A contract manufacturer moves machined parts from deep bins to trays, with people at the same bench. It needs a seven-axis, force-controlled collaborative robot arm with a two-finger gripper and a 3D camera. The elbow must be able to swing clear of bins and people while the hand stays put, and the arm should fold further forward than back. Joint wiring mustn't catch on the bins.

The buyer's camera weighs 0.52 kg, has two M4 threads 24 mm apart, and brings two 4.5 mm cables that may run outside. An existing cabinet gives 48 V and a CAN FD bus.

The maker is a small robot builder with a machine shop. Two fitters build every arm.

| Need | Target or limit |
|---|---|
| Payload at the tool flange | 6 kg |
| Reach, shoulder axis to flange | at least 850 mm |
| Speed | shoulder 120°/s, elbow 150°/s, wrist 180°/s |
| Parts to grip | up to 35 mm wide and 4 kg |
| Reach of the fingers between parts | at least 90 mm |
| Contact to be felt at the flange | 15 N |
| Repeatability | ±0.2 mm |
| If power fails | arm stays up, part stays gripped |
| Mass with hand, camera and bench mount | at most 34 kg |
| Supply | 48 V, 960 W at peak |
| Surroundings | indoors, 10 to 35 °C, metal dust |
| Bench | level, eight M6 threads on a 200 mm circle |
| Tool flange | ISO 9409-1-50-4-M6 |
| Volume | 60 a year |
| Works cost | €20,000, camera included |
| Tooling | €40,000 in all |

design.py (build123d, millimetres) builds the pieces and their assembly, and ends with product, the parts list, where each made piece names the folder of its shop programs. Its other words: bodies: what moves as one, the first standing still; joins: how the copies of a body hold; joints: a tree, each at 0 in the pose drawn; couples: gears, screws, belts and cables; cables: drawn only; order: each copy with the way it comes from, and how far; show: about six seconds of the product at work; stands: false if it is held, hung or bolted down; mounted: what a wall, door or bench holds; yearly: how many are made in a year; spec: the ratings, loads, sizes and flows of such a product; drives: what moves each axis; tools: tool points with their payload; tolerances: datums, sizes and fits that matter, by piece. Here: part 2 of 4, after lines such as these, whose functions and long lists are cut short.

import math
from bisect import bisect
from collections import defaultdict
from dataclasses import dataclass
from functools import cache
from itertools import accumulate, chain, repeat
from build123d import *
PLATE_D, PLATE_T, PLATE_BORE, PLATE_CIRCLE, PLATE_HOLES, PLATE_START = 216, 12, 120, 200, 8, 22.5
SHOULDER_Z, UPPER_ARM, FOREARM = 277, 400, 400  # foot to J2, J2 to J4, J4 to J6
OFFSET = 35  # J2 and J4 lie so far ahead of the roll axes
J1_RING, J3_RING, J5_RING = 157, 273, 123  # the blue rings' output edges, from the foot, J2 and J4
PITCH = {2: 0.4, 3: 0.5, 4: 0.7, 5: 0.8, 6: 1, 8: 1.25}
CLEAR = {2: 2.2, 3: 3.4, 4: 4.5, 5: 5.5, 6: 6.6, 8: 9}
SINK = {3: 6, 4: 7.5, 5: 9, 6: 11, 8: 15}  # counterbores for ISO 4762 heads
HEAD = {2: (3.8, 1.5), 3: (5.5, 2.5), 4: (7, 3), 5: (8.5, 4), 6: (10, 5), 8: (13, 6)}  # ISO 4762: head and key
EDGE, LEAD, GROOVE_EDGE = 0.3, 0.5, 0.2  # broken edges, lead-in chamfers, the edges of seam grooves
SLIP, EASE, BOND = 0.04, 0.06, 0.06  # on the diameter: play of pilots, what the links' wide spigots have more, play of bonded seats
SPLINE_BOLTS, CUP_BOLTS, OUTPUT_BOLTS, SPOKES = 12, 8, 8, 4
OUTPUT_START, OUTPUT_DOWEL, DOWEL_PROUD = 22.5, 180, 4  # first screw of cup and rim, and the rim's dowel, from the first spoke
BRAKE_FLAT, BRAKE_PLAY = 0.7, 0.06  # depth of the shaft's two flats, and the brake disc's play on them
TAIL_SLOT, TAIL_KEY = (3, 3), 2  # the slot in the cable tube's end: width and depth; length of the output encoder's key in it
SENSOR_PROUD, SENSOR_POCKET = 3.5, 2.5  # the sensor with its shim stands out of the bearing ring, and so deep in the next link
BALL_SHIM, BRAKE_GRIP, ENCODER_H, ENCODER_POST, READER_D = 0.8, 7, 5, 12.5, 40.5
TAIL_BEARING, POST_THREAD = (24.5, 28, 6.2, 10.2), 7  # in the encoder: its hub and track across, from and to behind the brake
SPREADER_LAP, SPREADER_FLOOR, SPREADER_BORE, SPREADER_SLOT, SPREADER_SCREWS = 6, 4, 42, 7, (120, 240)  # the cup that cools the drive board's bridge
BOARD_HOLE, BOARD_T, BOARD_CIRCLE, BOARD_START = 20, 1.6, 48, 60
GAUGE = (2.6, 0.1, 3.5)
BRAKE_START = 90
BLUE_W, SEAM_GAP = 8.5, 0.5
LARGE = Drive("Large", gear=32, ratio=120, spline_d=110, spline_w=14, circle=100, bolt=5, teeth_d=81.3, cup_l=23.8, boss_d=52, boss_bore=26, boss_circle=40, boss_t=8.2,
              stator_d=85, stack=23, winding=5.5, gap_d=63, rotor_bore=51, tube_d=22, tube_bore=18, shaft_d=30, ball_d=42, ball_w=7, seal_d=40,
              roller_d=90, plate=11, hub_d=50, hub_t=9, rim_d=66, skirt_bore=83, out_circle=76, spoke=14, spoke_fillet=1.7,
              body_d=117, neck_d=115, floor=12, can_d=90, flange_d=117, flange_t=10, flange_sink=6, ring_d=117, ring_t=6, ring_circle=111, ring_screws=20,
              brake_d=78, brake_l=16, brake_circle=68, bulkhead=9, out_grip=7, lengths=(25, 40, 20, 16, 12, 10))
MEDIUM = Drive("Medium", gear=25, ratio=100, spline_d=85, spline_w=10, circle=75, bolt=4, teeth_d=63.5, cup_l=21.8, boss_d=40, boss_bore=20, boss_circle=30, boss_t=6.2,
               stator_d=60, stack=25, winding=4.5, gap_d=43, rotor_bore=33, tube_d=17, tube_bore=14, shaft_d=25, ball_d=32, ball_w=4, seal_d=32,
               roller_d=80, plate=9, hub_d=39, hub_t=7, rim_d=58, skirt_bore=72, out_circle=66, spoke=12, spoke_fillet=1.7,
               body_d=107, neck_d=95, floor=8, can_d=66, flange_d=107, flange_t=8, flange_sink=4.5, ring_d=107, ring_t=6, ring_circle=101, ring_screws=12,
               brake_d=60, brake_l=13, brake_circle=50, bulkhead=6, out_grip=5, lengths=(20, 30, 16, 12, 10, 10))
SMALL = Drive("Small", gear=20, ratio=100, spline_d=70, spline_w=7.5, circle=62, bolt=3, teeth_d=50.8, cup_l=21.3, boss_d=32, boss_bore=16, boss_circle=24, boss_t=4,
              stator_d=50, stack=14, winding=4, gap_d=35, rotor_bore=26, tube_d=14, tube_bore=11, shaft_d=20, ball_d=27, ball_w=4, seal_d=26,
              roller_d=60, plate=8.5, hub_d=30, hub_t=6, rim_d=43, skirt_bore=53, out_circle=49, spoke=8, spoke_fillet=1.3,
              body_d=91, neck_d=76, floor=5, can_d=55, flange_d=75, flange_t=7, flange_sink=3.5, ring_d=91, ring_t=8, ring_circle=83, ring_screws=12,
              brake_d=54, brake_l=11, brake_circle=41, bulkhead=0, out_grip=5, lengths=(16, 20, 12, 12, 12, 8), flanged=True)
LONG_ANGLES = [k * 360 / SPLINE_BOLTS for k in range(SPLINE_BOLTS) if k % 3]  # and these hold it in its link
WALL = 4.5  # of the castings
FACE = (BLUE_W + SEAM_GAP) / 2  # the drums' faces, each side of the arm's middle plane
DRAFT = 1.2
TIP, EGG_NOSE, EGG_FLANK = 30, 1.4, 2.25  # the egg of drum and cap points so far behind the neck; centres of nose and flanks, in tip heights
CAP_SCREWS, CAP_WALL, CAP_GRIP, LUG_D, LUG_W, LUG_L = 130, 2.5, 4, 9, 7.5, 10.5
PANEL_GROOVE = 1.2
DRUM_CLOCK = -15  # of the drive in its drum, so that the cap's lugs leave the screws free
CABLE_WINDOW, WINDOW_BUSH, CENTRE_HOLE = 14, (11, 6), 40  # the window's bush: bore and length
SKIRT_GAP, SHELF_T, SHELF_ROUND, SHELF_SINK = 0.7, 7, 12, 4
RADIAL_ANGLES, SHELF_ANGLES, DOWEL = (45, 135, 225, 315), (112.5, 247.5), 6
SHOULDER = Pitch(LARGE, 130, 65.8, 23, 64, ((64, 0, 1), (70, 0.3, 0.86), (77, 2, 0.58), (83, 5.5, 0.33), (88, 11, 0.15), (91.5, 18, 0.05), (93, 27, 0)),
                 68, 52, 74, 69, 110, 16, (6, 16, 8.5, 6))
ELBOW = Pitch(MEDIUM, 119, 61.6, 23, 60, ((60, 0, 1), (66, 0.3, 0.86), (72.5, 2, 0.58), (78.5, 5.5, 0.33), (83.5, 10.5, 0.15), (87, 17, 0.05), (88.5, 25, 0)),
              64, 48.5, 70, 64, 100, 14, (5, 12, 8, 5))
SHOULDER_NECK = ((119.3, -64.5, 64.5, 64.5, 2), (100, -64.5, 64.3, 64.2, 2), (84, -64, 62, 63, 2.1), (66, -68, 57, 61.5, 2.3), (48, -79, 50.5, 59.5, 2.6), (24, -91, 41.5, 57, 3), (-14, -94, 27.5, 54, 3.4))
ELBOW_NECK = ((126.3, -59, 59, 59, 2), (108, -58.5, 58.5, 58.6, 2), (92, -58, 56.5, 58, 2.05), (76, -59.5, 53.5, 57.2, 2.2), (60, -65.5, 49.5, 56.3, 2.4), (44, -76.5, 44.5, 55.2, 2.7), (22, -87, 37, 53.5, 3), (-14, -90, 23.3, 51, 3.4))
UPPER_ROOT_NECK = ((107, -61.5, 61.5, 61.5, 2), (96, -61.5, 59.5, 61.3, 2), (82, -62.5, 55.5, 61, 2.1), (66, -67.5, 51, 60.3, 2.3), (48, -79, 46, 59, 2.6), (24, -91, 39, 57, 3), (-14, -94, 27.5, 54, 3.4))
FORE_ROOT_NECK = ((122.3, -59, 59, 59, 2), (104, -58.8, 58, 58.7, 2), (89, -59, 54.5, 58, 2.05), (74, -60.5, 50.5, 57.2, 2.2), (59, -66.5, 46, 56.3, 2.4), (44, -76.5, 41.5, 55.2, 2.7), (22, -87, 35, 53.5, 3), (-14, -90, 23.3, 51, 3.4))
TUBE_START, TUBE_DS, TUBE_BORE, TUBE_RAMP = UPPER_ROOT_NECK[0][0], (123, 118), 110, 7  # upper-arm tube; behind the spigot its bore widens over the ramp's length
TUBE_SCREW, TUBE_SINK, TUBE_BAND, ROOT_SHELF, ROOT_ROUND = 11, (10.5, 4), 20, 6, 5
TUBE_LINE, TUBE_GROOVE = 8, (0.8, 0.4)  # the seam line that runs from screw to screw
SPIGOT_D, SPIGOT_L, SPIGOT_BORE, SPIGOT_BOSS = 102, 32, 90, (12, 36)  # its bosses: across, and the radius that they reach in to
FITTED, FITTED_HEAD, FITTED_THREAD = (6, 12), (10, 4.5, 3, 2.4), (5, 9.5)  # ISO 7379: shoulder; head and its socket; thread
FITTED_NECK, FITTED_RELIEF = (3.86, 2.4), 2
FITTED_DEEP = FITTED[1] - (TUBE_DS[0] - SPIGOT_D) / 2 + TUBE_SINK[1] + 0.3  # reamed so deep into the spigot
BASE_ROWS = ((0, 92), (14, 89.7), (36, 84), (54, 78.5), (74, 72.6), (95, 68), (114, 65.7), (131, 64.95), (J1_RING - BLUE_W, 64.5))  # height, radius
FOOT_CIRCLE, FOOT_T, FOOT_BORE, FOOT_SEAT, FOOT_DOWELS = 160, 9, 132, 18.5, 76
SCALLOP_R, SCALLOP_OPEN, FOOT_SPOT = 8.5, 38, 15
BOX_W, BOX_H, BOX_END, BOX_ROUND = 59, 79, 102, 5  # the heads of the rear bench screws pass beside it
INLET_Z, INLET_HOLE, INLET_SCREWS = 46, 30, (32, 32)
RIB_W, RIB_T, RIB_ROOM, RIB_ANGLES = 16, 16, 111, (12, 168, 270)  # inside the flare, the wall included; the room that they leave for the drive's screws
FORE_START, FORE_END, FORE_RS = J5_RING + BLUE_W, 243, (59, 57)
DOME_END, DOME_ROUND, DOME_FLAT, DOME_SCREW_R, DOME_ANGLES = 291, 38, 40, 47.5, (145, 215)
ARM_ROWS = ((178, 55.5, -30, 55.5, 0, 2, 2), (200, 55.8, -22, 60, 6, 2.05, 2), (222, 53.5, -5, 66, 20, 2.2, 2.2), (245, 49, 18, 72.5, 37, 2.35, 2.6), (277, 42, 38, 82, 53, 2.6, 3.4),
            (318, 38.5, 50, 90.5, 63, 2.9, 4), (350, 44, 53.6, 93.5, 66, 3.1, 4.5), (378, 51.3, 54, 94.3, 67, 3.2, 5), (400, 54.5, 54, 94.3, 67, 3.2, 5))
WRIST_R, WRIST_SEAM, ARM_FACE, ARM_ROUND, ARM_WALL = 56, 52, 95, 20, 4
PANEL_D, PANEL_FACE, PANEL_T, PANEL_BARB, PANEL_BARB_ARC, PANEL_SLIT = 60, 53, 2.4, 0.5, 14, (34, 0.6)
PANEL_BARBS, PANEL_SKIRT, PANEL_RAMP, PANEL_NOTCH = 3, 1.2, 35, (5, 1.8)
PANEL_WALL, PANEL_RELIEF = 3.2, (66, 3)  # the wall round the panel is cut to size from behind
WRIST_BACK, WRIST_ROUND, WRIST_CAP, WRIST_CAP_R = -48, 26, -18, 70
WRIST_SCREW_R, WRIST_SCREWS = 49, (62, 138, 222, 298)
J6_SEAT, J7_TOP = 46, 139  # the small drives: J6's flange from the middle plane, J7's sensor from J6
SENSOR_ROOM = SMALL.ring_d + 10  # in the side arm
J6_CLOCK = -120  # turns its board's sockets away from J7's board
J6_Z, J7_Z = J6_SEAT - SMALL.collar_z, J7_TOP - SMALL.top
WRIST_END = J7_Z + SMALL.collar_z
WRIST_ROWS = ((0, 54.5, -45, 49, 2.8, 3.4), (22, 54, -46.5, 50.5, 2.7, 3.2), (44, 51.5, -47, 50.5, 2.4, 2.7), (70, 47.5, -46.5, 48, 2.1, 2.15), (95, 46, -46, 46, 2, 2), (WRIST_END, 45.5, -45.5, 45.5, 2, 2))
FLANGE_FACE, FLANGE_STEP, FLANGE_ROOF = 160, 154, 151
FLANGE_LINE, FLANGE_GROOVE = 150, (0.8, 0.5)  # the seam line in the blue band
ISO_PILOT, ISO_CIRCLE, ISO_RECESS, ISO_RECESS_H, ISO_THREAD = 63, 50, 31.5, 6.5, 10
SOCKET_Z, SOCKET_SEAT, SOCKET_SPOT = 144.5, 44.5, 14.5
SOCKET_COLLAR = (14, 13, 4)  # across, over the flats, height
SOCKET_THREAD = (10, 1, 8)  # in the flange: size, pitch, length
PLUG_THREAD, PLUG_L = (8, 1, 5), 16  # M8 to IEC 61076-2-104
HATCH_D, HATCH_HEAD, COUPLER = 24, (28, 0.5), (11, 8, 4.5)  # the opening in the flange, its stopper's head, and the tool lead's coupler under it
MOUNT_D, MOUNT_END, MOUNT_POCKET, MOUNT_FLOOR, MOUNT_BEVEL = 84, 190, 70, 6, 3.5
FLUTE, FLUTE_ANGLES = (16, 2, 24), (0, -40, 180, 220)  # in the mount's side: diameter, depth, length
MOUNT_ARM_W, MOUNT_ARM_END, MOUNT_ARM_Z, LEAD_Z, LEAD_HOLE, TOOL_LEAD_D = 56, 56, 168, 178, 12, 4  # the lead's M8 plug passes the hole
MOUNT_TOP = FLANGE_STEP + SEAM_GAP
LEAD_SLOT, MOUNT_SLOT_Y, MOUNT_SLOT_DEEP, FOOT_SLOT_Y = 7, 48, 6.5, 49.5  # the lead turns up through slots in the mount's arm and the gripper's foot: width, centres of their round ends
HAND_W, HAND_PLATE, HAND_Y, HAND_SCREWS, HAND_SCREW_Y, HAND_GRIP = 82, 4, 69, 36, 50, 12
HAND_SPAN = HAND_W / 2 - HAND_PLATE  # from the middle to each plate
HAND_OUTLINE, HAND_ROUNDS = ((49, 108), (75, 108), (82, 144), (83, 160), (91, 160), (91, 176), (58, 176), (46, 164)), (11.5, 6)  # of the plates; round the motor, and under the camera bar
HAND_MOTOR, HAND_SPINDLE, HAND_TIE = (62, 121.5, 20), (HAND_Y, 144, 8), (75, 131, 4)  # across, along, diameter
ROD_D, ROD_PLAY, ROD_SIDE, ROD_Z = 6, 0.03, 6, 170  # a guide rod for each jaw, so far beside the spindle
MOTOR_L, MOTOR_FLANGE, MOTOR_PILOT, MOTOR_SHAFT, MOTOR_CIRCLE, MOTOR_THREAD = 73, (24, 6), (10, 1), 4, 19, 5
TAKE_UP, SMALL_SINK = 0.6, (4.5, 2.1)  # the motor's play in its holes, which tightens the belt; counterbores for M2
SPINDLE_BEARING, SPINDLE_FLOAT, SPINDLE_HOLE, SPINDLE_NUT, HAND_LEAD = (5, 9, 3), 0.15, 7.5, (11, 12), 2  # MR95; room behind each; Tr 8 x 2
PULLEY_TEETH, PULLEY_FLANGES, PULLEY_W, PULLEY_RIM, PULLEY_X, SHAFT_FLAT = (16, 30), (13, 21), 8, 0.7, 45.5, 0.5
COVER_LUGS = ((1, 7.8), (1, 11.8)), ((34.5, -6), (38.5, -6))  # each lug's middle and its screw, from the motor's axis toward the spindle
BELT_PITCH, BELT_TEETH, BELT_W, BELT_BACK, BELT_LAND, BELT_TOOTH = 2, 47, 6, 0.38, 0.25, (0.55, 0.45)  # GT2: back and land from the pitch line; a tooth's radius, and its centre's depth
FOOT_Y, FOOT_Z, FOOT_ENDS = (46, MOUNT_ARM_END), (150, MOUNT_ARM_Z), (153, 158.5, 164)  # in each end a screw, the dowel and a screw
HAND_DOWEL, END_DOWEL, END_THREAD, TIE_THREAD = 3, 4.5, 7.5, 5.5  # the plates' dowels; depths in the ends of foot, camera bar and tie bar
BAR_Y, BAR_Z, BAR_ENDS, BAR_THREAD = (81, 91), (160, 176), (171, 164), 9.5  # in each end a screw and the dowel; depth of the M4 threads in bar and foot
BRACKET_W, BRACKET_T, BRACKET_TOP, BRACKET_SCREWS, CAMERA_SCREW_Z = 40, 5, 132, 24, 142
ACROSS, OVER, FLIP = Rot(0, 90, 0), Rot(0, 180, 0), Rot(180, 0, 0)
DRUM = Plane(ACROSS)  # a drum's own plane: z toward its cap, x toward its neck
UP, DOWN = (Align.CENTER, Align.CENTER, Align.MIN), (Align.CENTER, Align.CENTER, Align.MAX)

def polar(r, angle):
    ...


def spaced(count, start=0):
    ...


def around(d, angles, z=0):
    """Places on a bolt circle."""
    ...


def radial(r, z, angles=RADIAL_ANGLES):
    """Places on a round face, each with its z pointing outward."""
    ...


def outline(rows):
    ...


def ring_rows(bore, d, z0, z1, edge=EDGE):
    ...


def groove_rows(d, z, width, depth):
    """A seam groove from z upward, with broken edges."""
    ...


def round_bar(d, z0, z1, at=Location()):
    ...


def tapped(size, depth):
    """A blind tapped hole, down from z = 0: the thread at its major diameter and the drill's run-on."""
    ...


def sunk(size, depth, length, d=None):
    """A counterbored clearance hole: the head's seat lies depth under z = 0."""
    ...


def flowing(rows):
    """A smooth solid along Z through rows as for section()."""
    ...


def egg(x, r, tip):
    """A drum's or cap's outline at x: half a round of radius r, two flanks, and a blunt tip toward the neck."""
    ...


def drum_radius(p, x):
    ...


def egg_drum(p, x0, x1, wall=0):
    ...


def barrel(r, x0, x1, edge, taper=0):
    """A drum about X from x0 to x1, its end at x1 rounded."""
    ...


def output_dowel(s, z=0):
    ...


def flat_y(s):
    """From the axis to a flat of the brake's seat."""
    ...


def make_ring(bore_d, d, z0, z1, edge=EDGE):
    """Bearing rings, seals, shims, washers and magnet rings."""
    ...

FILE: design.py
def make_flexspline(s):
    d, wall, web = s.teeth_d - 0.6, 0.8, s.cup_l - 1.2
    with BuildPart() as cup:
        revolve(outline([(s.boss_bore, s.cup_l), (s.boss_d, s.cup_l), (s.boss_d, web), (d, web, 2), (d, -s.spline_w + 0.5), (d - 2 * wall, -s.spline_w + 0.5), (d - 2 * wall, web - wall, 1.6),
                         (s.boss_d, web - wall), (s.boss_d, s.cup_l - s.boss_t), (s.boss_bore, s.cup_l - s.boss_t, EDGE)]), Axis.Z)
        with PolarLocations(s.boss_circle / 2, CUP_BOLTS, OUTPUT_START):
            Hole(CLEAR[s.bolt] / 2)
    return cup.part


def make_wave_generator(s):
    # Cam and thin ball bearing, without the ellipse of a few tenths
    d, race, z = s.teeth_d - 2.6, round(0.82 * s.teeth_d), -s.spline_w + 0.5
    with BuildPart() as plug:
        revolve(outline([(s.wave_bore, 0, EDGE), (race - 4, 0), (race - 4, -2), (race + 4, -2), (race + 4, 0), (d, 0, LEAD), (d, z, LEAD), (s.wave_bore, z, EDGE)]), Axis.Z)
    return plug.part


def make_friction_shim(s):
    with BuildPart() as shim:
        revolve(outline(ring_rows(s.boss_bore + 0.2, s.hub_d, s.cup_l, s.hub_z, 0)), Axis.Z)
        with PolarLocations(s.boss_circle / 2, CUP_BOLTS, OUTPUT_START):
            Hole(CLEAR[s.bolt] / 2)
    return shim.part


def make_output_shim(s):
    with BuildPart() as shim:
        revolve(outline(ring_rows(s.rim_d + 1, s.sensor_d - 1.5, s.face, s.top, 0)), Axis.Z)
        with Locations(*around(s.out_circle, spaced(OUTPUT_BOLTS, OUTPUT_START)), output_dowel(s)):
            Hole(CLEAR[s.bolt] / 2)
    return shim.part


def make_stator(s):
    z0, z1, coil, inside = s.stack_z, s.stack_z + s.stack, s.stator_d - 5.2, s.gap_d + 1.6
    with BuildPart() as stator:
        revolve(outline([(s.gap_d + 0.6, z0), (inside, z0), (inside, z0 - s.winding, 1), (coil, z0 - s.winding, 1), (coil, z0), (s.stator_d, z0, EDGE), (s.stator_d, z1), (coil, z1),
                         (coil, z1 + s.winding, 1), (inside, z1 + s.winding, 1), (inside, z1), (s.gap_d + 0.6, z1)]), Axis.Z)
    return stator.part


def make_rotor(s):
    return make_ring(s.rotor_bore, s.gap_d - 0.6, s.stack_z, s.stack_z + s.stack)


def brake_threads(s):
    """Angles of the tapped holes in its back, for the board's posts and the heat spreader."""
    return [*spaced(3, BOARD_START), *(() if s.flanged else SPREADER_SCREWS)]


def make_brake_body(s):
    """Flange, springs, armature plate and coil; the friction disc runs in the slot."""
    bore_d, disc = s.shaft_d + 5, s.brake_circle - 6
    with BuildPart() as body:
        revolve(outline([(bore_d, s.back), (s.brake_d, s.back, EDGE), (s.brake_d, s.brake_z, LEAD), (bore_d, s.brake_z), (bore_d, s.back - 3.6), (disc, s.back - 3.6), (disc, s.back - 1.4), (bore_d, s.back - 1.4)]), Axis.Z)
        with Locations(*[at * FLIP for at in around(s.brake_circle, spaced(3, BRAKE_START), s.brake_z)]):
            CounterBoreHole(CLEAR[3] / 2, SINK[3] / 2, s.brake_l - BRAKE_GRIP)
        with Locations(*around(BOARD_CIRCLE, brake_threads(s), s.brake_z)):
            Cylinder(3 / 2, POST_THREAD, align=UP, mode=Mode.SUBTRACT)
    return body.part


def make_brake_disc(s):
    hub, disc = s.shaft_d + 4, s.brake_circle - 7
    with BuildPart() as rotor:
        revolve(outline([(0, s.back - 1), (hub, s.back - 1), (hub, s.back - 1.5), (disc, s.back - 1.5), (disc, s.back - 3.5), (hub, s.back - 3.5), (hub, s.brake_z + 2), (0, s.brake_z + 2)]), Axis.Z)
        with BuildSketch(Plane.XY.offset(s.brake_z)):
            Circle(s.brake_bore / 2)
            Rectangle(s.brake_bore, 2 * flat_y(s) + BRAKE_PLAY, mode=Mode.INTERSECT)
        extrude(amount=s.brake_l, mode=Mode.SUBTRACT)
    return rotor.part


def make_motor_encoder_ring(s):
    """A puller's claws go under its rim."""
    z = s.brake_z - 0.3
    with BuildPart() as ring:
        revolve(outline([(s.magnet_bore, z, EDGE), (36, z), (36, z - 1.7), (40, z - 1.7), (40, s.tail), (32, s.tail), (32, s.tail + 2.5), (s.magnet_bore, s.tail + 2.5)]), Axis.Z)
    return ring.part


def tail_race(play):
    """Where the encoder's hub meets its carrier; z from the brake's back."""
    hub, track, z0, z1 = TAIL_BEARING
    return [(hub + 3 * play, z0), (hub + 3 * play, z0 + 1 - play / 2), (track + play, z0 + 1.5 - play / 2), (track + play, z1 - 1.5 + play / 2), (hub + 3 * play, z1 - 1 + play / 2), (hub + 3 * play, z1)]


def make_output_encoder_ring(s):
    """The encoder's turning part: magnet ring and bearing on one hub. It slides on the cable tube with its key in the slot, and a retaining compound that lets go for service takes up the play."""
    with BuildPart() as ring:
        revolve(outline([(s.tail_d, ENCODER_H - 2, EDGE), (30.5, ENCODER_H - 2), (30.5, ENCODER_H), (TAIL_BEARING[0], ENCODER_H), *tail_race(0)[1:], (s.tail_d, TAIL_BEARING[3])]), Axis.Z)
        with Locations((s.tube_bore / 2, 0, TAIL_BEARING[3])):
            Box((s.tube_d - s.tube_bore) / 2, TAIL_SLOT[0] - SLIP, TAIL_KEY, align=(Align.MIN, Align.CENTER, Align.MAX))
    return ring.part


def make_encoder_reader():
    """Read heads and bearing on one carrier with three posts; the two heads of the output ring lie opposite, which cancels its run-out."""
    _, track, z0, z1 = TAIL_BEARING
    with BuildPart() as reader:
        revolve(outline([*tail_race(0.1), (track + 4, z1), (track + 4, z0 + 2), (READER_D, z0 + 2), (READER_D, z0)]), Axis.Z)
        with Locations(*[Rot(0, 0, a) * Pos(READER_D / 2, 0, z0 + 1) for a in spaced(3, -BOARD_START)]):
            Box(BOARD_CIRCLE - READER_D, 5, 2)
        with Locations((14, 0, ENCODER_H + 0.4), (-14, 0, ENCODER_H + 0.4), (-18, 0, ENCODER_H + 0.4)):
            Box(2.4, 5, 0.8, align=UP)
        with PolarLocations(BOARD_CIRCLE / 2, 3, -BOARD_START):
            Cylinder(2.8, ENCODER_POST, align=UP)
            Hole(3.2 / 2)
    return reader.part


def make_strain_gauge():
    with BuildPart() as gauge:
        Box(*GAUGE)
    return gauge.part


@cache
def make_screw(size, length):
    """ISO 4762; the head stands on z = 0."""
    d, key = HEAD[size]
    with BuildPart() as screw:
        revolve(outline([(0, -length), (size, -length, size / 8), (size, 0), (d, 0), (d, size, size / 12), (0, size)]), Axis.Z)
        with BuildSketch(Plane.XY.offset(size)):
            RegularPolygon(key / 2, 6, major_radius=False)
        extrude(amount=-0.55 * size, mode=Mode.SUBTRACT)
    return screw.part


def make_fitted_screw():
    """ISO 7379; the shoulder's end lies at z = 0."""
    (d, length), (head, high, key, socket), (size, thread_l) = FITTED, FITTED_HEAD, FITTED_THREAD
    with BuildPart() as screw:
        with Locations((0, 0, length + high)):
            Cylinder(head / 2, high, align=DOWN)
        chamfer(screw.edges().group_by(Axis.Z)[-1], 0.04 * head)
        with BuildSketch(Plane.XY.offset(length + high)):
            RegularPolygon(key / 2, 6, major_radius=False)
        extrude(amount=-socket, mode=Mode.SUBTRACT)
        with Locations((0, 0, length)):
            Cylinder(0.47 * d, FITTED_RELIEF, align=DOWN)
        Cylinder(d / 2, length - FITTED_RELIEF, align=UP)
        chamfer(screw.edges().group_by(Axis.Z)[0], 0.03 * d)
        Cylinder(FITTED_NECK[0] / 2, FITTED_NECK[1], align=DOWN)
        with Locations((0, 0, -FITTED_NECK[1])):
            Cylinder(size / 2, thread_l - FITTED_NECK[1], align=DOWN)
        chamfer(screw.edges().group_by(Axis.Z)[0], 0.6 * PITCH[size])
    return screw.part


def make_dowel(d, length):
    with BuildPart() as dowel:
        revolve(outline([(0, 0), (d, 0, d / 10), (d, length, d / 10), (0, length)]), Axis.Z)
    return dowel.part


# ================================================================ shoulder, elbow and the two roots: origin on the pitch axis, cap toward +x, neck toward -z
def neck_body(rows):
    return flowing([(-t, OFFSET + front, OFFSET + back, -rows[0][3], high, 0, 2, n) for t, front, back, high, n in rows])


def neck_room(rows, mouth, start):
    """The neck's inside: it opens from the mouth's diameter, start above the neck's end, to an even wall."""
    end, r = rows[0][0], mouth / 2
    lower = [(-end + z, OFFSET - r, OFFSET + r, -r, r, 0, 2, 2) for z in (-1, start)]
    upper = [(-t, OFFSET + front + WALL + 0.5, OFFSET + back - WALL - 0.5, -r, high - WALL, 0, 2, n) for t, front, back, high, n in rows if t < end - start - 12]
    return flowing(lower + upper)


def shelf_cut(z, round_, wall=0, under=0):
    """The room that the other drum swings in: behind the drum's face and above the shelf at z."""
    fall = 90 * math.tan(math.radians(DRAFT))
    with BuildPart() as cut:
        with BuildSketch(Plane.XZ) as side:
            with BuildLine():
                Polyline((FACE + wall, 120), (FACE + wall, z - under), (FACE - 90, z - under - fall), (FACE - 90, 120), close=True)
            make_face()
            fillet(side.vertices().sort_by_distance((FACE + wall, z - under, 0))[0], round_ + wall)
        extrude(amount=130, both=True)
    return cut.part.solid()


def cap_screw_places(p):
    return [polar(p.screw_r, TIP + CAP_SCREWS), polar(p.screw_r, TIP - CAP_SCREWS), polar(p.tip_screw_r, TIP)]


def lugs(places, x0, x1, plane=DRUM):
    """Bosses for a cap's screws, each webbed outward to the wall."""
    with BuildPart() as bosses:
        with BuildSketch(plane.offset(x0)):
            for u, v in places:
                with Locations(Rot(0, 0, math.degrees(math.atan2(v, u))) * Pos(math.hypot(u, v) + 9, 0)):
                    SlotCenterToCenter(18, LUG_W)
        extrude(amount=x1 - x0)
    return bosses.part.solids()


def output_face(s):
    """From the middle plane to the torque sensor's face, in the output drum."""
    return s.top - s.seat - FACE


def cap_floor(s):
    return output_face(s) + s.out_grip + 1


def shelf_z(p, rows):
    return -rows[0][0] - SKIRT_GAP + p.hub_h + SHELF_T


def hub_frame(rows):
    """On the roll axis, at the blue ring's edge."""
    return Pos(0, OFFSET, -rows[0][0] - SKIRT_GAP)


def shelf_of(p, rows):
    return (-TUBE_START + ROOT_SHELF, ROOT_ROUND) if rows is UPPER_ROOT_NECK else (shelf_z(p, rows), SHELF_ROUND)


def drum_mouth(p):
    return 2 * (p.drum_r - WALL) - 0.6


@cache
def link_skin(p, rows):
    with BuildPart() as skin:
        add(neck_body(rows))
        add(egg_drum(p, FACE - 2, p.seam))
        add(shelf_cut(*shelf_of(p, rows)), mode=Mode.SUBTRACT)
    return skin.part.solid()


@cache
def link_room(p, rows, driven):
    """What the core leaves hollow. A driven drum has its bulkhead under the cap, a motor drum at its face."""
    s, root = p.drive, rows is UPPER_ROOT_NECK
    with BuildPart() as room:
        add(neck_room(rows, SPIGOT_BORE if root else p.hub_d - 10, 2 if root else p.hub_h))
        if driven:
            inner = output_face(s) - SENSOR_POCKET
            add(round_bar(2 * (p.drum_r + p.egg + 2), cap_floor(s) - WALL - 1, 90, ACROSS), mode=Mode.SUBTRACT)
            add(egg_drum(p, FACE, cap_floor(s) - WALL - 0.5, WALL))
            add(round_bar(s.sensor_d + 2 * WALL, inner, 90, ACROSS), mode=Mode.SUBTRACT)
            add(lugs(cap_screw_places(p), p.seam - LUG_L, p.seam + 2), mode=Mode.SUBTRACT)
        else:
            add(egg_drum(p, FACE, p.seam + 1, WALL))
            add(round_bar(s.spline_d + 4, 0, FACE + s.bulkhead + 2, ACROSS), mode=Mode.SUBTRACT)
            add(lugs(cap_screw_places(p), p.seam - LUG_L, p.seam + 2), mode=Mode.SUBTRACT)
        add(shelf_cut(*shelf_of(p, rows), *((WALL, WALL) if root else (WALL + 0.5, SHELF_T + 2))), mode=Mode.SUBTRACT)
        if driven:
            add([round_bar(s.body_d + 3, FACE - 1, inner - 1, ACROSS), round_bar(drum_mouth(p), FACE - 1, FACE + 8, ACROSS)])
    return room.part


@cache
def cap_room(p):
    """The shallow room behind a driven drum's bulkhead."""
    floor = cap_floor(p.drive)
    return egg_drum(p, floor, p.seam + 1, WALL).cut(*lugs(cap_screw_places(p), floor - 1, p.seam + 2))


def back_seat_d(s):
    return s.circle + SINK[s.bolt] + 2


def bulkhead_cuts(s, at, mouth=0):
    """Pilot, back face and screw holes of the wall that a drive's motor flange sits on; the flange lies above z = 0 of at."""
    rows = [(0, 1), (s.can_d + SLIP + 2 * LEAD, 1), (s.can_d + SLIP + 2 * LEAD, 0), (s.can_d + SLIP, -LEAD), (s.can_d + SLIP, -s.bulkhead),
            (back_seat_d(s), -s.bulkhead), (back_seat_d(s), -s.bulkhead - 3), (0, -s.bulkhead - 3)]
    cuts = [at * Solid.revolve(outline(rows).face(), 360, Axis.Z)]
    cuts += [round_bar(CLEAR[s.bolt], -s.bulkhead - 1, 1, at * place) for place in around(s.circle, LONG_ANGLES)]
    return cuts + ([at * bore(s.body_d + 2 * SLIP, mouth, 0)] if mouth else [])


def bore(d, mouth, floor):
    """A bore about Z with a lead-in at its mouth."""
    way = math.copysign(1, mouth - floor)
    rows = [(0, floor), (d, floor), (d, mouth - way * LEAD), (d + 2 * LEAD, mouth), (d + 2 * LEAD, mouth + way), (0, mouth + way)]
    return Solid.revolve(outline(rows).face(), 360, Axis.Z)


def output_cuts(s, at):
    """Pocket, cable hole, dowel hole and screw seats of the wall that a torque sensor carries; the sensor lies below z = 0 of at."""
    cuts = [at * bore(s.sensor_d + SLIP, -SENSOR_POCKET, 0), round_bar(CENTRE_HOLE, -1, s.out_grip + 3, at), round_bar(s.bolt + 0.02, -1, s.out_grip + 2, at * output_dowel(s))]
    return cuts + [at * place * sunk(s.bolt, 0, s.out_grip + 1) for place in around(s.out_circle, spaced(OUTPUT_BOLTS, OUTPUT_START), s.out_grip)]


def shelf_screw_d(p):
    return p.hub_d - 13


def skirt_cuts(p, rows):
    """The seat on a roll hub: pocket, four radial screws, two screws through the shelf, and the dowel."""
    at, (size, _, height, depth), top = hub_frame(rows), p.radial, p.hub_h + SHELF_T
    cuts = [at * bore(p.hub_d + SLIP, SKIRT_GAP, p.hub_h)]
    cuts += [at * place * sunk(size, depth, 12) for place in radial(rows[0][2], height)]
    cuts += [at * place * sunk(4, SHELF_SINK, SHELF_T + 1) for place in around(shelf_screw_d(p), SHELF_ANGLES, top)]
    return cuts + [round_bar(DOWEL + 0.02, p.hub_h - 1, top + 2, at * Pos(-shelf_screw_d(p) / 2, 0))]


def drum_frame(p):
    """Where the motor flange sits on a motor drum; z toward the output."""
    return ACROSS * Pos(0, 0, FACE) * Rot(0, 0, DRUM_CLOCK) * FLIP


def window_place(p):
    return polar(p.window_r, TIP - 17)


def make_window_bush():
    """Slit, and pushed into a cable window round the loom."""
    with BuildPart() as bush:
        revolve(outline(ring_rows(WINDOW_BUSH[0], CABLE_WINDOW + 0.3, -WINDOW_BUSH[1], 0, LEAD)), Axis.Z)
    return bush.part


SPIGOT = Pos(0, OFFSET, -TUBE_START)


def spigot_bosses():
    return [round_bar(SPIGOT_BOSS[0], SPIGOT_BOSS[1] - SPIGOT_D / 2, -3, SPIGOT * place) for place in radial(SPIGOT_D / 2, -TUBE_SCREW)]


def fitted_hole(at):
    """Reamed for a fitted screw's shoulder, and tapped beyond."""
    return [round_bar(FITTED[0], -FITTED_DEEP, 1, at), round_bar(FITTED[0] - 0.2, -FITTED_DEEP - 0.5, 0, at), round_bar(FITTED_THREAD[0], SPIGOT_BOSS[1] - SPIGOT_D / 2 - 1, 0, at)]


@cache
def make_motor_link(p, rows):
    with BuildPart() as link:
        add(link_skin(p, rows))
        add(link_room(p, rows, False), mode=Mode.SUBTRACT)
        add(bulkhead_cuts(p.drive, drum_frame(p)), mode=Mode.SUBTRACT)
        add(skirt_cuts(p, rows), mode=Mode.SUBTRACT)
        with Locations(*[ACROSS * Pos(u, v, p.seam) for u, v in cap_screw_places(p)]):
            add(tapped(3, 7), mode=Mode.SUBTRACT)
    return link.part


@cache
def make_driven_link(p, rows):
    s = p.drive
    with BuildPart() as link:
        add(link_skin(p, rows))
        if rows is UPPER_ROOT_NECK:  # the spigot that the tube sits on
            add(SPIGOT * Solid.revolve(outline([(SPIGOT_BORE - 2, 0), (SPIGOT_BORE - 2, -SPIGOT_L), (SPIGOT_D - SLIP, -SPIGOT_L, LEAD), (SPIGOT_D - SLIP, 0)]).face(), 360, Axis.Z))
        add(link_room(p, rows, True), mode=Mode.SUBTRACT)
        add(cap_room(p), mode=Mode.SUBTRACT)
        add(output_cuts(s, ACROSS * Pos(0, 0, output_face(s))), mode=Mode.SUBTRACT)
        add(round_bar(CABLE_WINDOW, output_face(s) - 12, p.seam + 1, ACROSS * Pos(*window_place(p))), mode=Mode.SUBTRACT)
        if rows is UPPER_ROOT_NECK:
            add(spigot_bosses())
            for place in radial(SPIGOT_D / 2, -TUBE_SCREW):
                for cut in fitted_hole(SPIGOT * place):
                    add(cut, mode=Mode.SUBTRACT)
        else:
            add(skirt_cuts(p, rows), mode=Mode.SUBTRACT)
        with Locations(*[ACROSS * Pos(u, v, p.seam) for u, v in cap_screw_places(p)]):
            add(tapped(3, 7), mode=Mode.SUBTRACT)
    return link.part


def make_shoulder_housing():
    return make_motor_link(SHOULDER, SHOULDER_NECK)


def make_upper_arm_root():
    return make_driven_link(SHOULDER, UPPER_ROOT_NECK)


def make_elbow_housing():
    return make_motor_link(ELBOW, ELBOW_NECK)


def make_forearm_root():
    return make_driven_link(ELBOW, FORE_ROOT_NECK)


def cap_body(p, wall=0):
    r, top = drum_radius(p, p.seam), p.cap[-1][0]
    rows = [(x - wall * ((x - p.seam) / (top - p.seam)) ** 0.8 - (0.5 if wall and x == p.seam else 0), r - inset - wall * (1 - inset / 40), p.egg * share) for x, inset, share in p.cap]
    return Solid.make_loft([egg(*row) for row in rows])


def panel_groove(d, x):
    """The groove round a cap's centre panel."""
    return ACROSS * Solid.revolve(outline([(d + 0.5, x + 0.5), (d - 1, x - PANEL_GROOVE), (d - 8, x - PANEL_GROOVE), (d - 9, x + 0.5)]).face(), 360, Axis.Z)


@cache
def make_drum_cap(p):
    places = [ACROSS * Pos(u, v) for u, v in cap_screw_places(p)]
    with BuildPart() as cap:
        add(cap_body(p))
        add(cap_body(p, CAP_WALL).cut(*[round_bar(LUG_D, 0, 100, at) for at in places]), mode=Mode.SUBTRACT)
        add(panel_groove(p.panel_d, p.cap[-1][0]), mode=Mode.SUBTRACT)
        add([round_bar(CLEAR[3], 0, 100, at) for at in places], mode=Mode.SUBTRACT)
        add([round_bar(SINK[3] + 0.4, p.seam + CAP_GRIP, 100, at) for at in places], mode=Mode.SUBTRACT)
    return cap.part


# ================================================================ upper-arm tube: z from J2 along the arm
TUBE_END = J3_RING - BLUE_W
J3_Z, J5_Z, J1_Z = J3_RING - MEDIUM.ring_top, J5_RING + MEDIUM.ring_top, J1_RING - LARGE.ring_top
CHAMBER_END = J3_Z + MEDIUM.seat - MEDIUM.bulkhead - 4  # of the wide bore round J3's leads


def tube_rows():
    s, seat, band = MEDIUM, J3_Z + MEDIUM.seat, TUBE_START + SPIGOT_L
    return [(SPIGOT_D + 0.02, TUBE_START, LEAD), (TUBE_DS[0], TUBE_START, 1), *groove_rows(TUBE_DS[0], TUBE_START + TUBE_LINE, *TUBE_GROOVE),
            (TUBE_DS[0], TUBE_START + TUBE_BAND), (TUBE_DS[1], TUBE_END, EDGE), (s.body_d + 2 * SLIP, TUBE_END, LEAD),
            (s.body_d + 2 * SLIP, seat), (s.can_d + SLIP, seat, LEAD), (s.can_d + SLIP, seat - s.bulkhead, EDGE), (SPIGOT_D + 0.02, seat - s.bulkhead),
            (SPIGOT_D + 0.02, CHAMBER_END), (TUBE_BORE, CHAMBER_END), (TUBE_BORE, band + TUBE_RAMP), (SPIGOT_D + 0.02, band)]


def make_upper_arm_tube():
    """Its four fitted screws carry twist and bending in shear; their holes are reamed with the root's, the two end faces clamped together."""
    with BuildPart() as tube:
        revolve(outline(tube_rows()), Axis.Z)
        with Locations(*around(MEDIUM.circle, LONG_ANGLES, J3_Z + MEDIUM.seat)):
            Hole(CLEAR[MEDIUM.bolt] / 2, MEDIUM.bulkhead + 1)
        with Locations(*radial(TUBE_DS[0] / 2, TUBE_START + TUBE_SCREW)):
            CounterBoreHole(FITTED[0] / 2, TUBE_SINK[0] / 2, TUBE_SINK[1], FITTED[1])
    return tube.part


# ================================================================ base and its plate
def flare(wall=0, z0=0, z1=BASE_ROWS[-1][0]):
    with BuildSketch(Plane.XZ) as half:
        with BuildLine():
            side = Spline(*[(r - wall, z) for z, r in BASE_ROWS])
            Polyline(side @ 1, (0, BASE_ROWS[-1][0]), (0, 0), side @ 0)
        make_face()
        with Locations((0, z0)):
            Rectangle(100, z1 - z0, align=(Align.MIN, Align.MIN), mode=Mode.INTERSECT)
    return half.sketch


def scallop(wall=0):
    """One bolt recess at +x: a V with a round bottom, open upward. With its wall it is the pad, which grows out of the foot's flange."""
    with BuildPart() as recess:
        with BuildSketch(Plane.XY.offset(FOOT_T - 1 if wall else FOOT_SEAT + 1.5)) as plan:
            apex = FOOT_CIRCLE / 2 - (SCALLOP_R + wall) / math.sin(math.radians(SCALLOP_OPEN))
            reach = polar(60, SCALLOP_OPEN)
            Polygon((apex, 0), (apex + reach[0], -reach[1]), (apex + reach[0], reach[1]), align=None)
            fillet(plan.vertices().sort_by(Axis.X)[0], SCALLOP_R + wall)
        extrude(amount=85, taper=-1)
    return recess.part.solid()


def inlet_box(wall=0, z0=0):
    with BuildPart() as box:
        with BuildSketch(Plane.XZ.offset(-40)) as face:
            with Locations((0, z0)):
                Trapezoid(BOX_W + 3 - 2 * wall, BOX_H - wall - z0, 88.5, align=(Align.CENTER, Align.MIN))
            fillet(face.vertices().group_by(Axis.Y)[-1], BOX_ROUND)
        extrude(amount=-(BOX_END - 40 - wall * 1.5))
    return box.part.solid()


@cache
def base_skin():
    with BuildPart() as skin:
        revolve(flare(), Axis.Z)
        add(inlet_box())
        with PolarLocations(0, 4, 45):
            add(scallop(), mode=Mode.SUBTRACT)
    return skin.part.solid()

def base_ribs():
    """They run from the foot's flange up to the bulkhead, and feed it while the casting freezes."""
    with BuildPart() as ribs:
        with BuildSketch(Plane.XY.offset(FOOT_T)):
            for angle in RIB_ANGLES:
                Rectangle(BASE_ROWS[0][1], RIB_W, angle, align=(Align.MIN, Align.CENTER))
        extrude(amount=J1_Z + LARGE.seat - FOOT_T)
        revolve(flare(RIB_T), Axis.Z, mode=Mode.SUBTRACT)
        Cylinder(RIB_ROOM / 2, BASE_ROWS[-1][0], align=UP, mode=Mode.SUBTRACT)
    return ribs.part.solids()


@cache
def base_room():
    with BuildPart() as room:
        revolve(flare(WALL + 0.5, FOOT_T, J1_Z + LARGE.seat - LARGE.bulkhead - 2), Axis.Z)
        add(base_ribs(), mode=Mode.SUBTRACT)
        add(inlet_box(WALL, FOOT_T + 2))
        add(round_bar(FOOT_BORE, -1, FOOT_T + 1))
        with PolarLocations(0, 4, 45):
            add(scallop(WALL), mode=Mode.SUBTRACT)
    return room.part


INLET = Pos(0, BOX_END, INLET_Z) * Rot(-90, 0, 0)


def make_base():
    seat = J1_Z + LARGE.seat
    with BuildPart() as base:
        add(base_skin())
        add(base_room(), mode=Mode.SUBTRACT)
        add(bulkhead_cuts(LARGE, Pos(0, 0, seat), BASE_ROWS[-1][0] - seat), mode=Mode.SUBTRACT)
        with Locations(*around(FOOT_CIRCLE, RADIAL_ANGLES, FOOT_SEAT)):
            add(sunk(8, 0, FOOT_SEAT + 1, FOOT_SPOT), mode=Mode.SUBTRACT)
        with Locations(*around(2 * FOOT_DOWELS, (0, 180))):
            Cylinder((DOWEL + 0.02) / 2, FOOT_T + 1, align=UP, mode=Mode.SUBTRACT)
        with Locations(INLET):
            Cylinder(INLET_HOLE / 2, 10, align=DOWN, mode=Mode.SUBTRACT)
            with GridLocations(*INLET_SCREWS, 2, 2):
                Cylinder(1.5, 10, align=DOWN, mode=Mode.SUBTRACT)
    return base.part


def plate_rows():
    return ring_rows(PLATE_BORE, PLATE_D, 0, PLATE_T, LEAD)


def make_mounting_plate():
    with BuildPart() as plate:
        revolve(outline(plate_rows()), Axis.Z)
        with PolarLocations(PLATE_CIRCLE / 2, PLATE_HOLES, PLATE_START):
            Hole(CLEAR[6] / 2)
        with PolarLocations(FOOT_CIRCLE / 2, 4, 45):
            Hole(8 / 2)
        with PolarLocations(FOOT_DOWELS, 2):
            Hole((DOWEL - 0.02) / 2)
    return plate.part


# ================================================================ forearm: z from J4 along the forearm
def arm_body(wall=0):
    return flowing([(z, -w + wall, w - wall, x0 + wall, x1 - wall, mid, n0, n1) for z, w, x0, x1, mid, n1, n0 in ARM_ROWS])


def fore_tube(z0, z1, wall=0):
    r = lambda z: FORE_RS[0] + (FORE_RS[1] - FORE_RS[0]) * (z - FORE_START) / (FORE_END - FORE_START) - wall
    return Solid.make_cone(r(z0), r(z1), z1 - z0, Plane.XY.offset(z0))


def dome_space(wall=0):
    """Beyond the tube's end and inside the side arm: the dome's place, and the way in for the drive board."""
    return Solid.make_box(150, 160, 120, Plane((DOME_FLAT + wall - 150, -80, FORE_END - wall)))


J6_FRAME = Pos(0, 0, FOREARM) * ACROSS
J6_FACE = J6_Z + SMALL.top


@cache
def forearm_skin():
    with BuildPart() as skin:
        add(arm_body())
        add(dome_space(), mode=Mode.SUBTRACT)
        add(fore_tube(FORE_START, FORE_END))
        add(Pos(0, 0, FOREARM) * barrel(WRIST_R, WRIST_SEAM + 1, ARM_FACE, ARM_ROUND))
    return skin.part.solid()


@cache
def forearm_room():
    floor = J5_Z - MEDIUM.seat + MEDIUM.bulkhead + 2
    with BuildPart() as room:
        add(arm_body(ARM_WALL))
        add(dome_space(ARM_WALL), mode=Mode.SUBTRACT)
        add(Pos(0, 0, FOREARM) * barrel(WRIST_R - ARM_WALL - 0.5, J6_FACE, ARM_FACE - ARM_WALL, ARM_ROUND - ARM_WALL))
        add(round_bar(SENSOR_ROOM + 2 * WALL, 40, J6_FACE + SMALL.out_grip + 1, J6_FRAME), mode=Mode.SUBTRACT)
        add(fore_tube(floor, FORE_END + 1, WALL).cut(*lugs([polar(DOME_SCREW_R, a) for a in DOME_ANGLES], FORE_END - LUG_L, FORE_END + 2, Plane.XY)))
        with Locations((DOME_FLAT, 0, FORE_END + 6)):  # the harness passes here from the dome to the side arm
            Box(24, 26, 36)
        add(round_bar(SENSOR_ROOM, WRIST_SEAM, J6_FACE - SENSOR_POCKET, J6_FRAME))
    return room.part


J5_SEAT = Pos(0, 0, J5_Z - MEDIUM.seat) * OVER


def make_forearm():
    with BuildPart() as arm:
        add(forearm_skin())
        add(forearm_room(), mode=Mode.SUBTRACT)
        add(bulkhead_cuts(MEDIUM, J5_SEAT, J5_Z - MEDIUM.seat - FORE_START), mode=Mode.SUBTRACT)
        add(output_cuts(SMALL, J6_FRAME * Pos(0, 0, J6_FACE)), mode=Mode.SUBTRACT)
        add(J6_FRAME * bore(PANEL_D, ARM_FACE, ARM_FACE - 8), mode=Mode.SUBTRACT)
        add(round_bar(PANEL_RELIEF[0], -PANEL_RELIEF[1], 0, J6_FRAME * Pos(0, 0, ARM_FACE - PANEL_WALL)), mode=Mode.SUBTRACT)
        with Locations(*around(2 * DOME_SCREW_R, DOME_ANGLES, FORE_END)):
            add(tapped(3, 7), mode=Mode.SUBTRACT)
    return arm.part


def dome_body(wall=0):
    return Rot(0, -90, 0) * barrel(FORE_RS[1] - wall, FORE_END - wall, DOME_END - wall, DOME_ROUND - wall)


def make_forearm_dome():
    places = around(2 * DOME_SCREW_R, DOME_ANGLES)
    with BuildPart() as dome:
        add(dome_body())
        add(dome_body(CAP_WALL).cut(*[round_bar(LUG_D, 0, 300, at) for at in places]), mode=Mode.SUBTRACT)
        split(bisect_by=Plane.YZ.offset(DOME_FLAT - SEAM_GAP), keep=Keep.BOTTOM)
        add([round_bar(CLEAR[3], 0, 300, at) for at in places], mode=Mode.SUBTRACT)
        add([round_bar(SINK[3] + 0.4, FORE_END + CAP_GRIP, 300, at) for at in places], mode=Mode.SUBTRACT)
    return dome.part


def make_wrist_panel():
    """The round panel in the side arm; z from the arm's face."""
    # Its skirt is slit to springy bridges, whose barbs are ramped both ways; a blade in the notch lifts it off
    d, (slit_l, slit_w), tip = PANEL_D - 0.3, PANEL_SLIT, PANEL_D + 2 * PANEL_BARB
    catch, end, inside = -PANEL_T - slit_w, -PANEL_WALL - PANEL_RELIEF[1], d - 2 * PANEL_SKIRT
    crest = catch - (tip - d) / 2 / math.tan(math.radians(PANEL_RAMP))
    rows = [(0, 0), (PANEL_FACE, 0), (PANEL_FACE + 2, -PANEL_GROOVE), (d - 3, -PANEL_GROOVE), (d - 2, 0.3), (d + 1.1, 0.3), (d + 1.1, -0.1), (d, -0.65), (d, end), (inside, end), (inside, -PANEL_T), (0, -PANEL_T)]
    barb = outline([(d - 1, catch), (d, catch), (tip, crest), (tip, crest - 0.3), (d, end), (d - 1, end)])
    with BuildPart() as panel:
        revolve(outline(rows), Axis.Z)
        with PolarLocations(0, PANEL_BARBS, 180 - PANEL_BARB_ARC / 2):
            add(Solid.revolve(barb.face(), PANEL_BARB_ARC, Axis.Z))
        with BuildSketch(Plane.XY.offset(-PANEL_T)):
            with PolarLocations(PANEL_D / 2, PANEL_BARBS, 180):
                Rectangle(16, slit_l)
        extrude(amount=-slit_w, mode=Mode.SUBTRACT)
        with Locations((PANEL_D / 2, 0, 0)):
            Box(2 * PANEL_NOTCH[1], PANEL_NOTCH[0], -2 * catch, mode=Mode.SUBTRACT)
    return panel.part


# ================================================================ wrist housing: origin on J6, z toward the tool
@cache
def wrist_body(wall=0, past=0):
    rows = [(z, -w + wall, w - wall, x0 + wall, x1 - wall, 0, n0, n1) for z, w, x0, x1, n0, n1 in WRIST_ROWS]
    with BuildPart() as body:
        add(flowing(rows))
        add(barrel(WRIST_R - wall, WRIST_SEAM - wall + past, WRIST_BACK + wall, WRIST_ROUND - wall))
    return body.part.solid()


def wrist_cap_space(gap=0):
    return round_bar(2 * (WRIST_CAP_R - gap), -80, WRIST_CAP, ACROSS)


def wrist_screw_places():
    return [polar(WRIST_SCREW_R, a + 180) for a in WRIST_SCREWS]


@cache
def wrist_room():
    with BuildPart() as room:
        add(wrist_body(WALL))
        add(round_bar(130, J6_SEAT - 8, 60, ACROSS), mode=Mode.SUBTRACT)
        add(round_bar(100, WRIST_END - 12, WRIST_END + 1), mode=Mode.SUBTRACT)
        add(lugs(wrist_screw_places(), WRIST_CAP - 2, WRIST_CAP + LUG_L), mode=Mode.SUBTRACT)
    return room.part


def make_wrist_housing():
    s = SMALL
    with BuildPart() as housing:
        add(wrist_body())
        add(wrist_room(), mode=Mode.SUBTRACT)
        add(wrist_cap_space(), mode=Mode.SUBTRACT)
        add(round_bar(s.body_d + 1, J6_SEAT, WRIST_SEAM + 1, ACROSS), mode=Mode.SUBTRACT)
        add([ACROSS * bore(s.neck_d + SLIP, J6_SEAT, J6_SEAT - 10), bore(s.neck_d + SLIP, WRIST_END, WRIST_END - 14)], mode=Mode.SUBTRACT)
        with Locations(*[ACROSS * Rot(0, 0, J6_CLOCK) * at for at in around(s.ring_circle, LONG_ANGLES, J6_SEAT)]):
            Cylinder(1.5, 10, align=DOWN, mode=Mode.SUBTRACT)
        with Locations(*around(s.ring_circle, LONG_ANGLES, WRIST_END)):
            add(tapped(3, 7), mode=Mode.SUBTRACT)
        with Locations(*[ACROSS * Pos(u, v, WRIST_CAP) * FLIP for u, v in wrist_screw_places()]):
            add(tapped(3, 7), mode=Mode.SUBTRACT)
    return housing.part


def make_wrist_cap():
    places = [ACROSS * Pos(u, v) for u, v in wrist_screw_places()]
    with BuildPart() as cap:
        add(wrist_body())
        add(wrist_body(CAP_WALL).cut(*[round_bar(LUG_D, -80, 0, at) for at in places]), mode=Mode.SUBTRACT)
        add(wrist_cap_space(SEAM_GAP), mode=Mode.INTERSECT)
        add(OVER * panel_groove(PANEL_D, -WRIST_BACK), mode=Mode.SUBTRACT)
        add([round_bar(CLEAR[3], -80, 0, at) for at in places], mode=Mode.SUBTRACT)
        add([round_bar(SINK[3] + 0.4, -80, WRIST_CAP - CAP_GRIP, at) for at in places], mode=Mode.SUBTRACT)
    return cap.part


# ================================================================ tool flange, hand and camera: z from J6 along the tool, the hand toward +y
def tool_flange_rows():
    s, under = SMALL, J7_TOP - SENSOR_PROUD + SEAM_GAP
    return [(CENTRE_HOLE, J7_TOP, EDGE), (s.sensor_d + SLIP, J7_TOP), (s.sensor_d + SLIP, under, LEAD), (s.body_d, under, EDGE), *groove_rows(s.body_d, FLANGE_LINE, *FLANGE_GROOVE),
            (s.body_d, FLANGE_STEP, LEAD), (ISO_PILOT - 0.02, FLANGE_STEP), (ISO_PILOT - 0.02, FLANGE_FACE, LEAD), (ISO_RECESS + 0.02, FLANGE_FACE, LEAD), (ISO_RECESS + 0.02, FLANGE_FACE - ISO_RECESS_H),
            (HATCH_D, FLANGE_FACE - ISO_RECESS_H, EDGE), (HATCH_D, FLANGE_ROOF, EDGE), (CENTRE_HOLE, FLANGE_ROOF)]


SOCKET = radial(SOCKET_SEAT, SOCKET_Z, [0])[0]


def make_tool_flange():
    s = SMALL
    with BuildPart() as flange:
        revolve(outline(tool_flange_rows()), Axis.Z)
        with Locations(*around(s.out_circle, spaced(OUTPUT_BOLTS, OUTPUT_START), FLANGE_FACE)):
            CounterBoreHole(CLEAR[3] / 2, SINK[3] / 2, FLANGE_FACE - J7_TOP - s.out_grip)
        with Locations(*around(ISO_CIRCLE, RADIAL_ANGLES, FLANGE_FACE)):  # ISO 9409-1-50-4-M6
            add(tapped(6, ISO_THREAD), mode=Mode.SUBTRACT)
        with Locations((0, ISO_CIRCLE / 2, FLANGE_FACE)):
            Cylinder((DOWEL + 0.01) / 2, 7, align=DOWN, mode=Mode.SUBTRACT)
        with Locations(output_dowel(s, J7_TOP)):  # clocks the ISO pattern to the drive
            Cylinder((s.bolt + 0.02) / 2, DOWEL_PROUD + 0.5, align=UP, mode=Mode.SUBTRACT)
        with Locations(SOCKET):
            Cylinder(SOCKET_SPOT / 2, 3, align=UP, mode=Mode.SUBTRACT)
            size, pitch, length = SOCKET_THREAD
            Cylinder(size / 2, length + 2 * pitch, align=DOWN, mode=Mode.SUBTRACT)
            Cylinder((size - pitch) / 2, SOCKET_SEAT - CENTRE_HOLE / 2 + 2, align=DOWN, mode=Mode.SUBTRACT)
    return flange.part


def make_tool_socket():
    """Screwed into the bare flange, while its pigtail can turn with it; the pigtail's plug, 6.8 by 3.2, passes the hole."""
    (size, _, length), (collar, flats, high), (mouth, _, deep) = SOCKET_THREAD, SOCKET_COLLAR, PLUG_THREAD
    with BuildPart() as socket:
        revolve(outline([(0, -length), (size, -length, 0.6), (size, 0), (collar, 0), (collar, high, LEAD), (mouth, high), (mouth, high - deep - 1), (0, high - deep - 1)]), Axis.Z)
        Box(flats, 2 * collar, 4 * length, mode=Mode.INTERSECT)
    return socket.part


def make_tool_plug():
    """The moulded end of the gripper's lead; z from the socket's face."""
    size, _, length = PLUG_THREAD
    with BuildPart() as plug:
        revolve(outline([(0, -length), (size, -length, 0.6), (size, 0), (9, 0), (9, 2), (11, 2, 0.6), (11, 9, 0.6), (9, 9), (7, PLUG_L, 1), (0, PLUG_L)]), Axis.Z)
    return plug.part


def make_flange_stopper():
    """Shuts the opening through which pigtail and tool lead are drawn out and joined; its head leaves the standard's 6 of the recess free."""
    (head, high), floor = HATCH_HEAD, FLANGE_FACE - ISO_RECESS_H
    with BuildPart() as stopper:
        revolve(outline([(0, FLANGE_ROOF), (HATCH_D + 0.4, FLANGE_ROOF, LEAD), (HATCH_D + 0.4, floor), (head, floor), (head, floor + high), (0, floor + high)]), Axis.Z)
    return stopper.part


def make_lead_coupler():
    with BuildPart() as coupler:
        Box(*COUPLER, align=DOWN)
        chamfer(coupler.edges().filter_by(Axis.X).group_by(Axis.Z)[0], LEAD)
    return coupler.part


def make_lead_grommet():
    """Slit, and pushed into the tool mount once the plug has passed."""
    with BuildPart() as grommet:
        revolve(outline(ring_rows(TOOL_LEAD_D, LEAD_HOLE + 0.3, MOUNT_POCKET / 2, MOUNT_D / 2, LEAD)), Axis.Z)
    return grommet.part


@cache
def mount_plan():
    with BuildSketch() as plan:
        Circle(MOUNT_D / 2)
        RectangleRounded(MOUNT_ARM_W, 2 * MOUNT_ARM_END, MOUNT_BEVEL + 1)
        with Locations((0, -MOUNT_D / 4)):
            Rectangle(MOUNT_D, MOUNT_D, align=(Align.CENTER, Align.MAX), mode=Mode.SUBTRACT)
        Circle(MOUNT_D / 2)
        fillet([v for v in plan.vertices() if v.Y > 0 and abs(math.hypot(v.X, v.Y) - MOUNT_D / 2) < 0.01], 8)
    return plan.sketch


def flute_places():
    d, depth, length = FLUTE
    return around(MOUNT_D + d - 2 * depth, FLUTE_ANGLES, MOUNT_END - length)


def lead_slot(y, way):
    """Round at y, and open one way or the other along Y."""
    with BuildSketch() as slot:
        SlotCenterPoint((0, y + way * LEAD_SLOT), (0, y), LEAD_SLOT)
    return slot.sketch


def make_tool_mount():
    with BuildPart() as mount:
        extrude(Pos(0, 0, MOUNT_ARM_Z) * mount_plan(), MOUNT_END - MOUNT_ARM_Z)
        chamfer(mount.edges().group_by(Axis.Z)[-1], MOUNT_BEVEL)
        add(round_bar(MOUNT_D, MOUNT_TOP, MOUNT_ARM_Z))
        with Locations(*flute_places()):
            Cylinder(FLUTE[0] / 2, FLUTE[2], align=UP, mode=Mode.SUBTRACT)
        add(bore(ISO_PILOT + 0.02, MOUNT_TOP, FLANGE_FACE), mode=Mode.SUBTRACT)
        add(round_bar(MOUNT_POCKET, FLANGE_FACE + MOUNT_FLOOR, MOUNT_END), mode=Mode.SUBTRACT)
        with Locations(*around(ISO_CIRCLE, RADIAL_ANGLES, FLANGE_FACE)):
            Hole(CLEAR[6] / 2)
        with Locations((0, ISO_CIRCLE / 2, FLANGE_FACE)):
            Hole((DOWEL - 0.02) / 2)
        with Locations(*[(x, HAND_SCREW_Y, MOUNT_END) for x in (-HAND_SCREWS / 2, HAND_SCREWS / 2)]):
            CounterBoreHole(CLEAR[4] / 2, SINK[4] / 2, MOUNT_END - MOUNT_ARM_Z - HAND_GRIP)
        with Locations(Pos(0, 0, LEAD_Z) * Rot(90, 0, 0)):
            Hole(LEAD_HOLE / 2)
        with BuildSketch(Plane.XY.offset(MOUNT_ARM_Z)):
            add(lead_slot(MOUNT_SLOT_Y, 1))
        extrude(amount=MOUNT_SLOT_DEEP, mode=Mode.SUBTRACT)
    return mount.part


def on_side(side, y, z, x=HAND_W / 2):
    """A place on the gripper's side at +x or -x, with its z pointing outward."""
    return Pos(side * x, y, z) * Rot(0, side * 90, 0)


BELT_SPAN = math.dist(HAND_MOTOR[:2], HAND_SPINDLE[:2])
PULLEY_RS = [teeth * BELT_PITCH / 2 / math.pi for teeth in PULLEY_TEETH]
BELT_LEAVES = math.degrees(math.acos((PULLEY_RS[0] - PULLEY_RS[1]) / BELT_SPAN))  # the angle on each pulley at which the straight run begins
MOTOR = Plane((HAND_SPAN, *HAND_MOTOR[:2]), (0, HAND_SPINDLE[0] - HAND_MOTOR[0], HAND_SPINDLE[1] - HAND_MOTOR[1]), (1, 0, 0)).location  # in its flange's face; x toward the spindle
MOTOR_SCREWS = around(MOTOR_CIRCLE, spaced(3, 60))
RODS = [(HAND_Y + side * ROD_SIDE, ROD_Z) for side in (1, -1)]
FOOT_SCREWS, FOOT_DOWEL = [(sum(FOOT_Y) / 2, z) for z in FOOT_ENDS[::2]], (sum(FOOT_Y) / 2, FOOT_ENDS[1])
BAR_SCREWS, BAR_DOWEL = [(sum(BAR_Y) / 2, BAR_ENDS[0])], (sum(BAR_Y) / 2, BAR_ENDS[1])


@cache
def hand_plate_plan():
    with BuildSketch() as plan:
        Polygon(*HAND_OUTLINE, align=None)
        fillet(plan.vertices().group_by(Axis.Y)[0], HAND_ROUNDS[0])
        fillet(plan.vertices().sort_by_distance((*HAND_OUTLINE[3], 0))[0], HAND_ROUNDS[1])
    return plan.sketch


def make_gripper_plate(side):
    """The drive plate at +x, which carries the motor, or the end plate at -x."""
    outside = lambda *places: [on_side(side, *place[:2]) for place in places]
    with BuildPart() as plate:
        extrude(Plane.YZ.offset(side * HAND_SPAN) * hand_plate_plan(), HAND_PLATE, (side, 0, 0))
        add(on_side(side, *HAND_SPINDLE[:2], HAND_SPAN) * bore(SPINDLE_BEARING[1] + 0.02, 0, SPINDLE_BEARING[2] + SPINDLE_FLOAT), mode=Mode.SUBTRACT)
        for d, places in ((SPINDLE_HOLE, [HAND_SPINDLE]), (ROD_D, RODS), (CLEAR[3], FOOT_SCREWS + BAR_SCREWS), (HAND_DOWEL + 0.02, (FOOT_DOWEL, BAR_DOWEL))):
            with Locations(*outside(*places)):
                Hole(d / 2)
        with Locations(*outside(HAND_TIE)):
            CounterBoreHole(CLEAR[2] / 2, SMALL_SINK[0] / 2, SMALL_SINK[1])
        if side > 0:
            with Locations(MOTOR):
                Hole((MOTOR_PILOT[0] + 1) / 2)
            with Locations(*[MOTOR * Pos(*screw) for _, screw in COVER_LUGS]):
                Hole(2 / 2)
            with Locations(*[MOTOR * Pos(0, 0, HAND_PLATE) * at for at in MOTOR_SCREWS]):
                CounterBoreHole((2 + TAKE_UP) / 2, SMALL_SINK[0] / 2, SMALL_SINK[1])
    return plate.part


@dataclass(frozen=True)
class CrossBar:
    """Foot or camera bar, between the gripper's plates: its section, the two M4 threads toward the fingers, and the holes in each end."""
    ys: tuple
    zs: tuple
    pitch: float
    thread_y: float
    screws: list
    dowel: tuple
    slotted: bool = False

    threads = property(lambda bar: [Pos(side * bar.pitch / 2, bar.thread_y, bar.zs[1]) for side in (-1, 1)])

    def plan(self):
        with BuildSketch() as plan:
            with Locations((0, sum(self.ys) / 2)):
                Rectangle(2 * HAND_SPAN, self.ys[1] - self.ys[0])
            if self.slotted:
                add(lead_slot(FOOT_SLOT_Y, -1), mode=Mode.SUBTRACT)
        return plan.sketch


HAND_FOOT = CrossBar(FOOT_Y, FOOT_Z, HAND_SCREWS, HAND_SCREW_Y, FOOT_SCREWS, FOOT_DOWEL, slotted=True)
CAMERA_BAR = CrossBar(BAR_Y, BAR_Z, BRACKET_SCREWS, sum(BAR_Y) / 2, BAR_SCREWS, BAR_DOWEL)


def make_cross_bar(bar):
    with BuildPart() as piece:
        extrude(Pos(0, 0, bar.zs[0]) * bar.plan(), bar.zs[1] - bar.zs[0])
        with Locations(*bar.threads):
            add(tapped(4, BAR_THREAD), mode=Mode.SUBTRACT)
        for side in (1, -1):
            with Locations(*[on_side(side, *place, HAND_SPAN) for place in bar.screws]):
                add(tapped(3, END_THREAD), mode=Mode.SUBTRACT)
            with Locations(on_side(side, *bar.dowel, HAND_SPAN)):
                Cylinder((HAND_DOWEL - 0.02) / 2, END_DOWEL + 0.3, align=DOWN, mode=Mode.SUBTRACT)
    return piece.part


def tie_bar_rows():
    return [(0, -HAND_SPAN), (HAND_TIE[2], -HAND_SPAN, GROOVE_EDGE), (HAND_TIE[2], HAND_SPAN, GROOVE_EDGE), (0, HAND_SPAN)]


def make_tie_bar():
    with BuildPart() as bar:
        revolve(outline(tie_bar_rows()), Axis.Z)
        with Locations(Pos(0, 0, HAND_SPAN), FLIP * Pos(0, 0, HAND_SPAN)):
            add(tapped(2, TIE_THREAD), mode=Mode.SUBTRACT)
    return bar.part


def make_guide_rod():
    with BuildPart() as rod:
        revolve(outline([(0, -HAND_W / 2), (ROD_D - ROD_PLAY, -HAND_W / 2, LEAD), (ROD_D - ROD_PLAY, HAND_W / 2, LEAD), (0, HAND_W / 2)]), Axis.Z)
    return rod.part
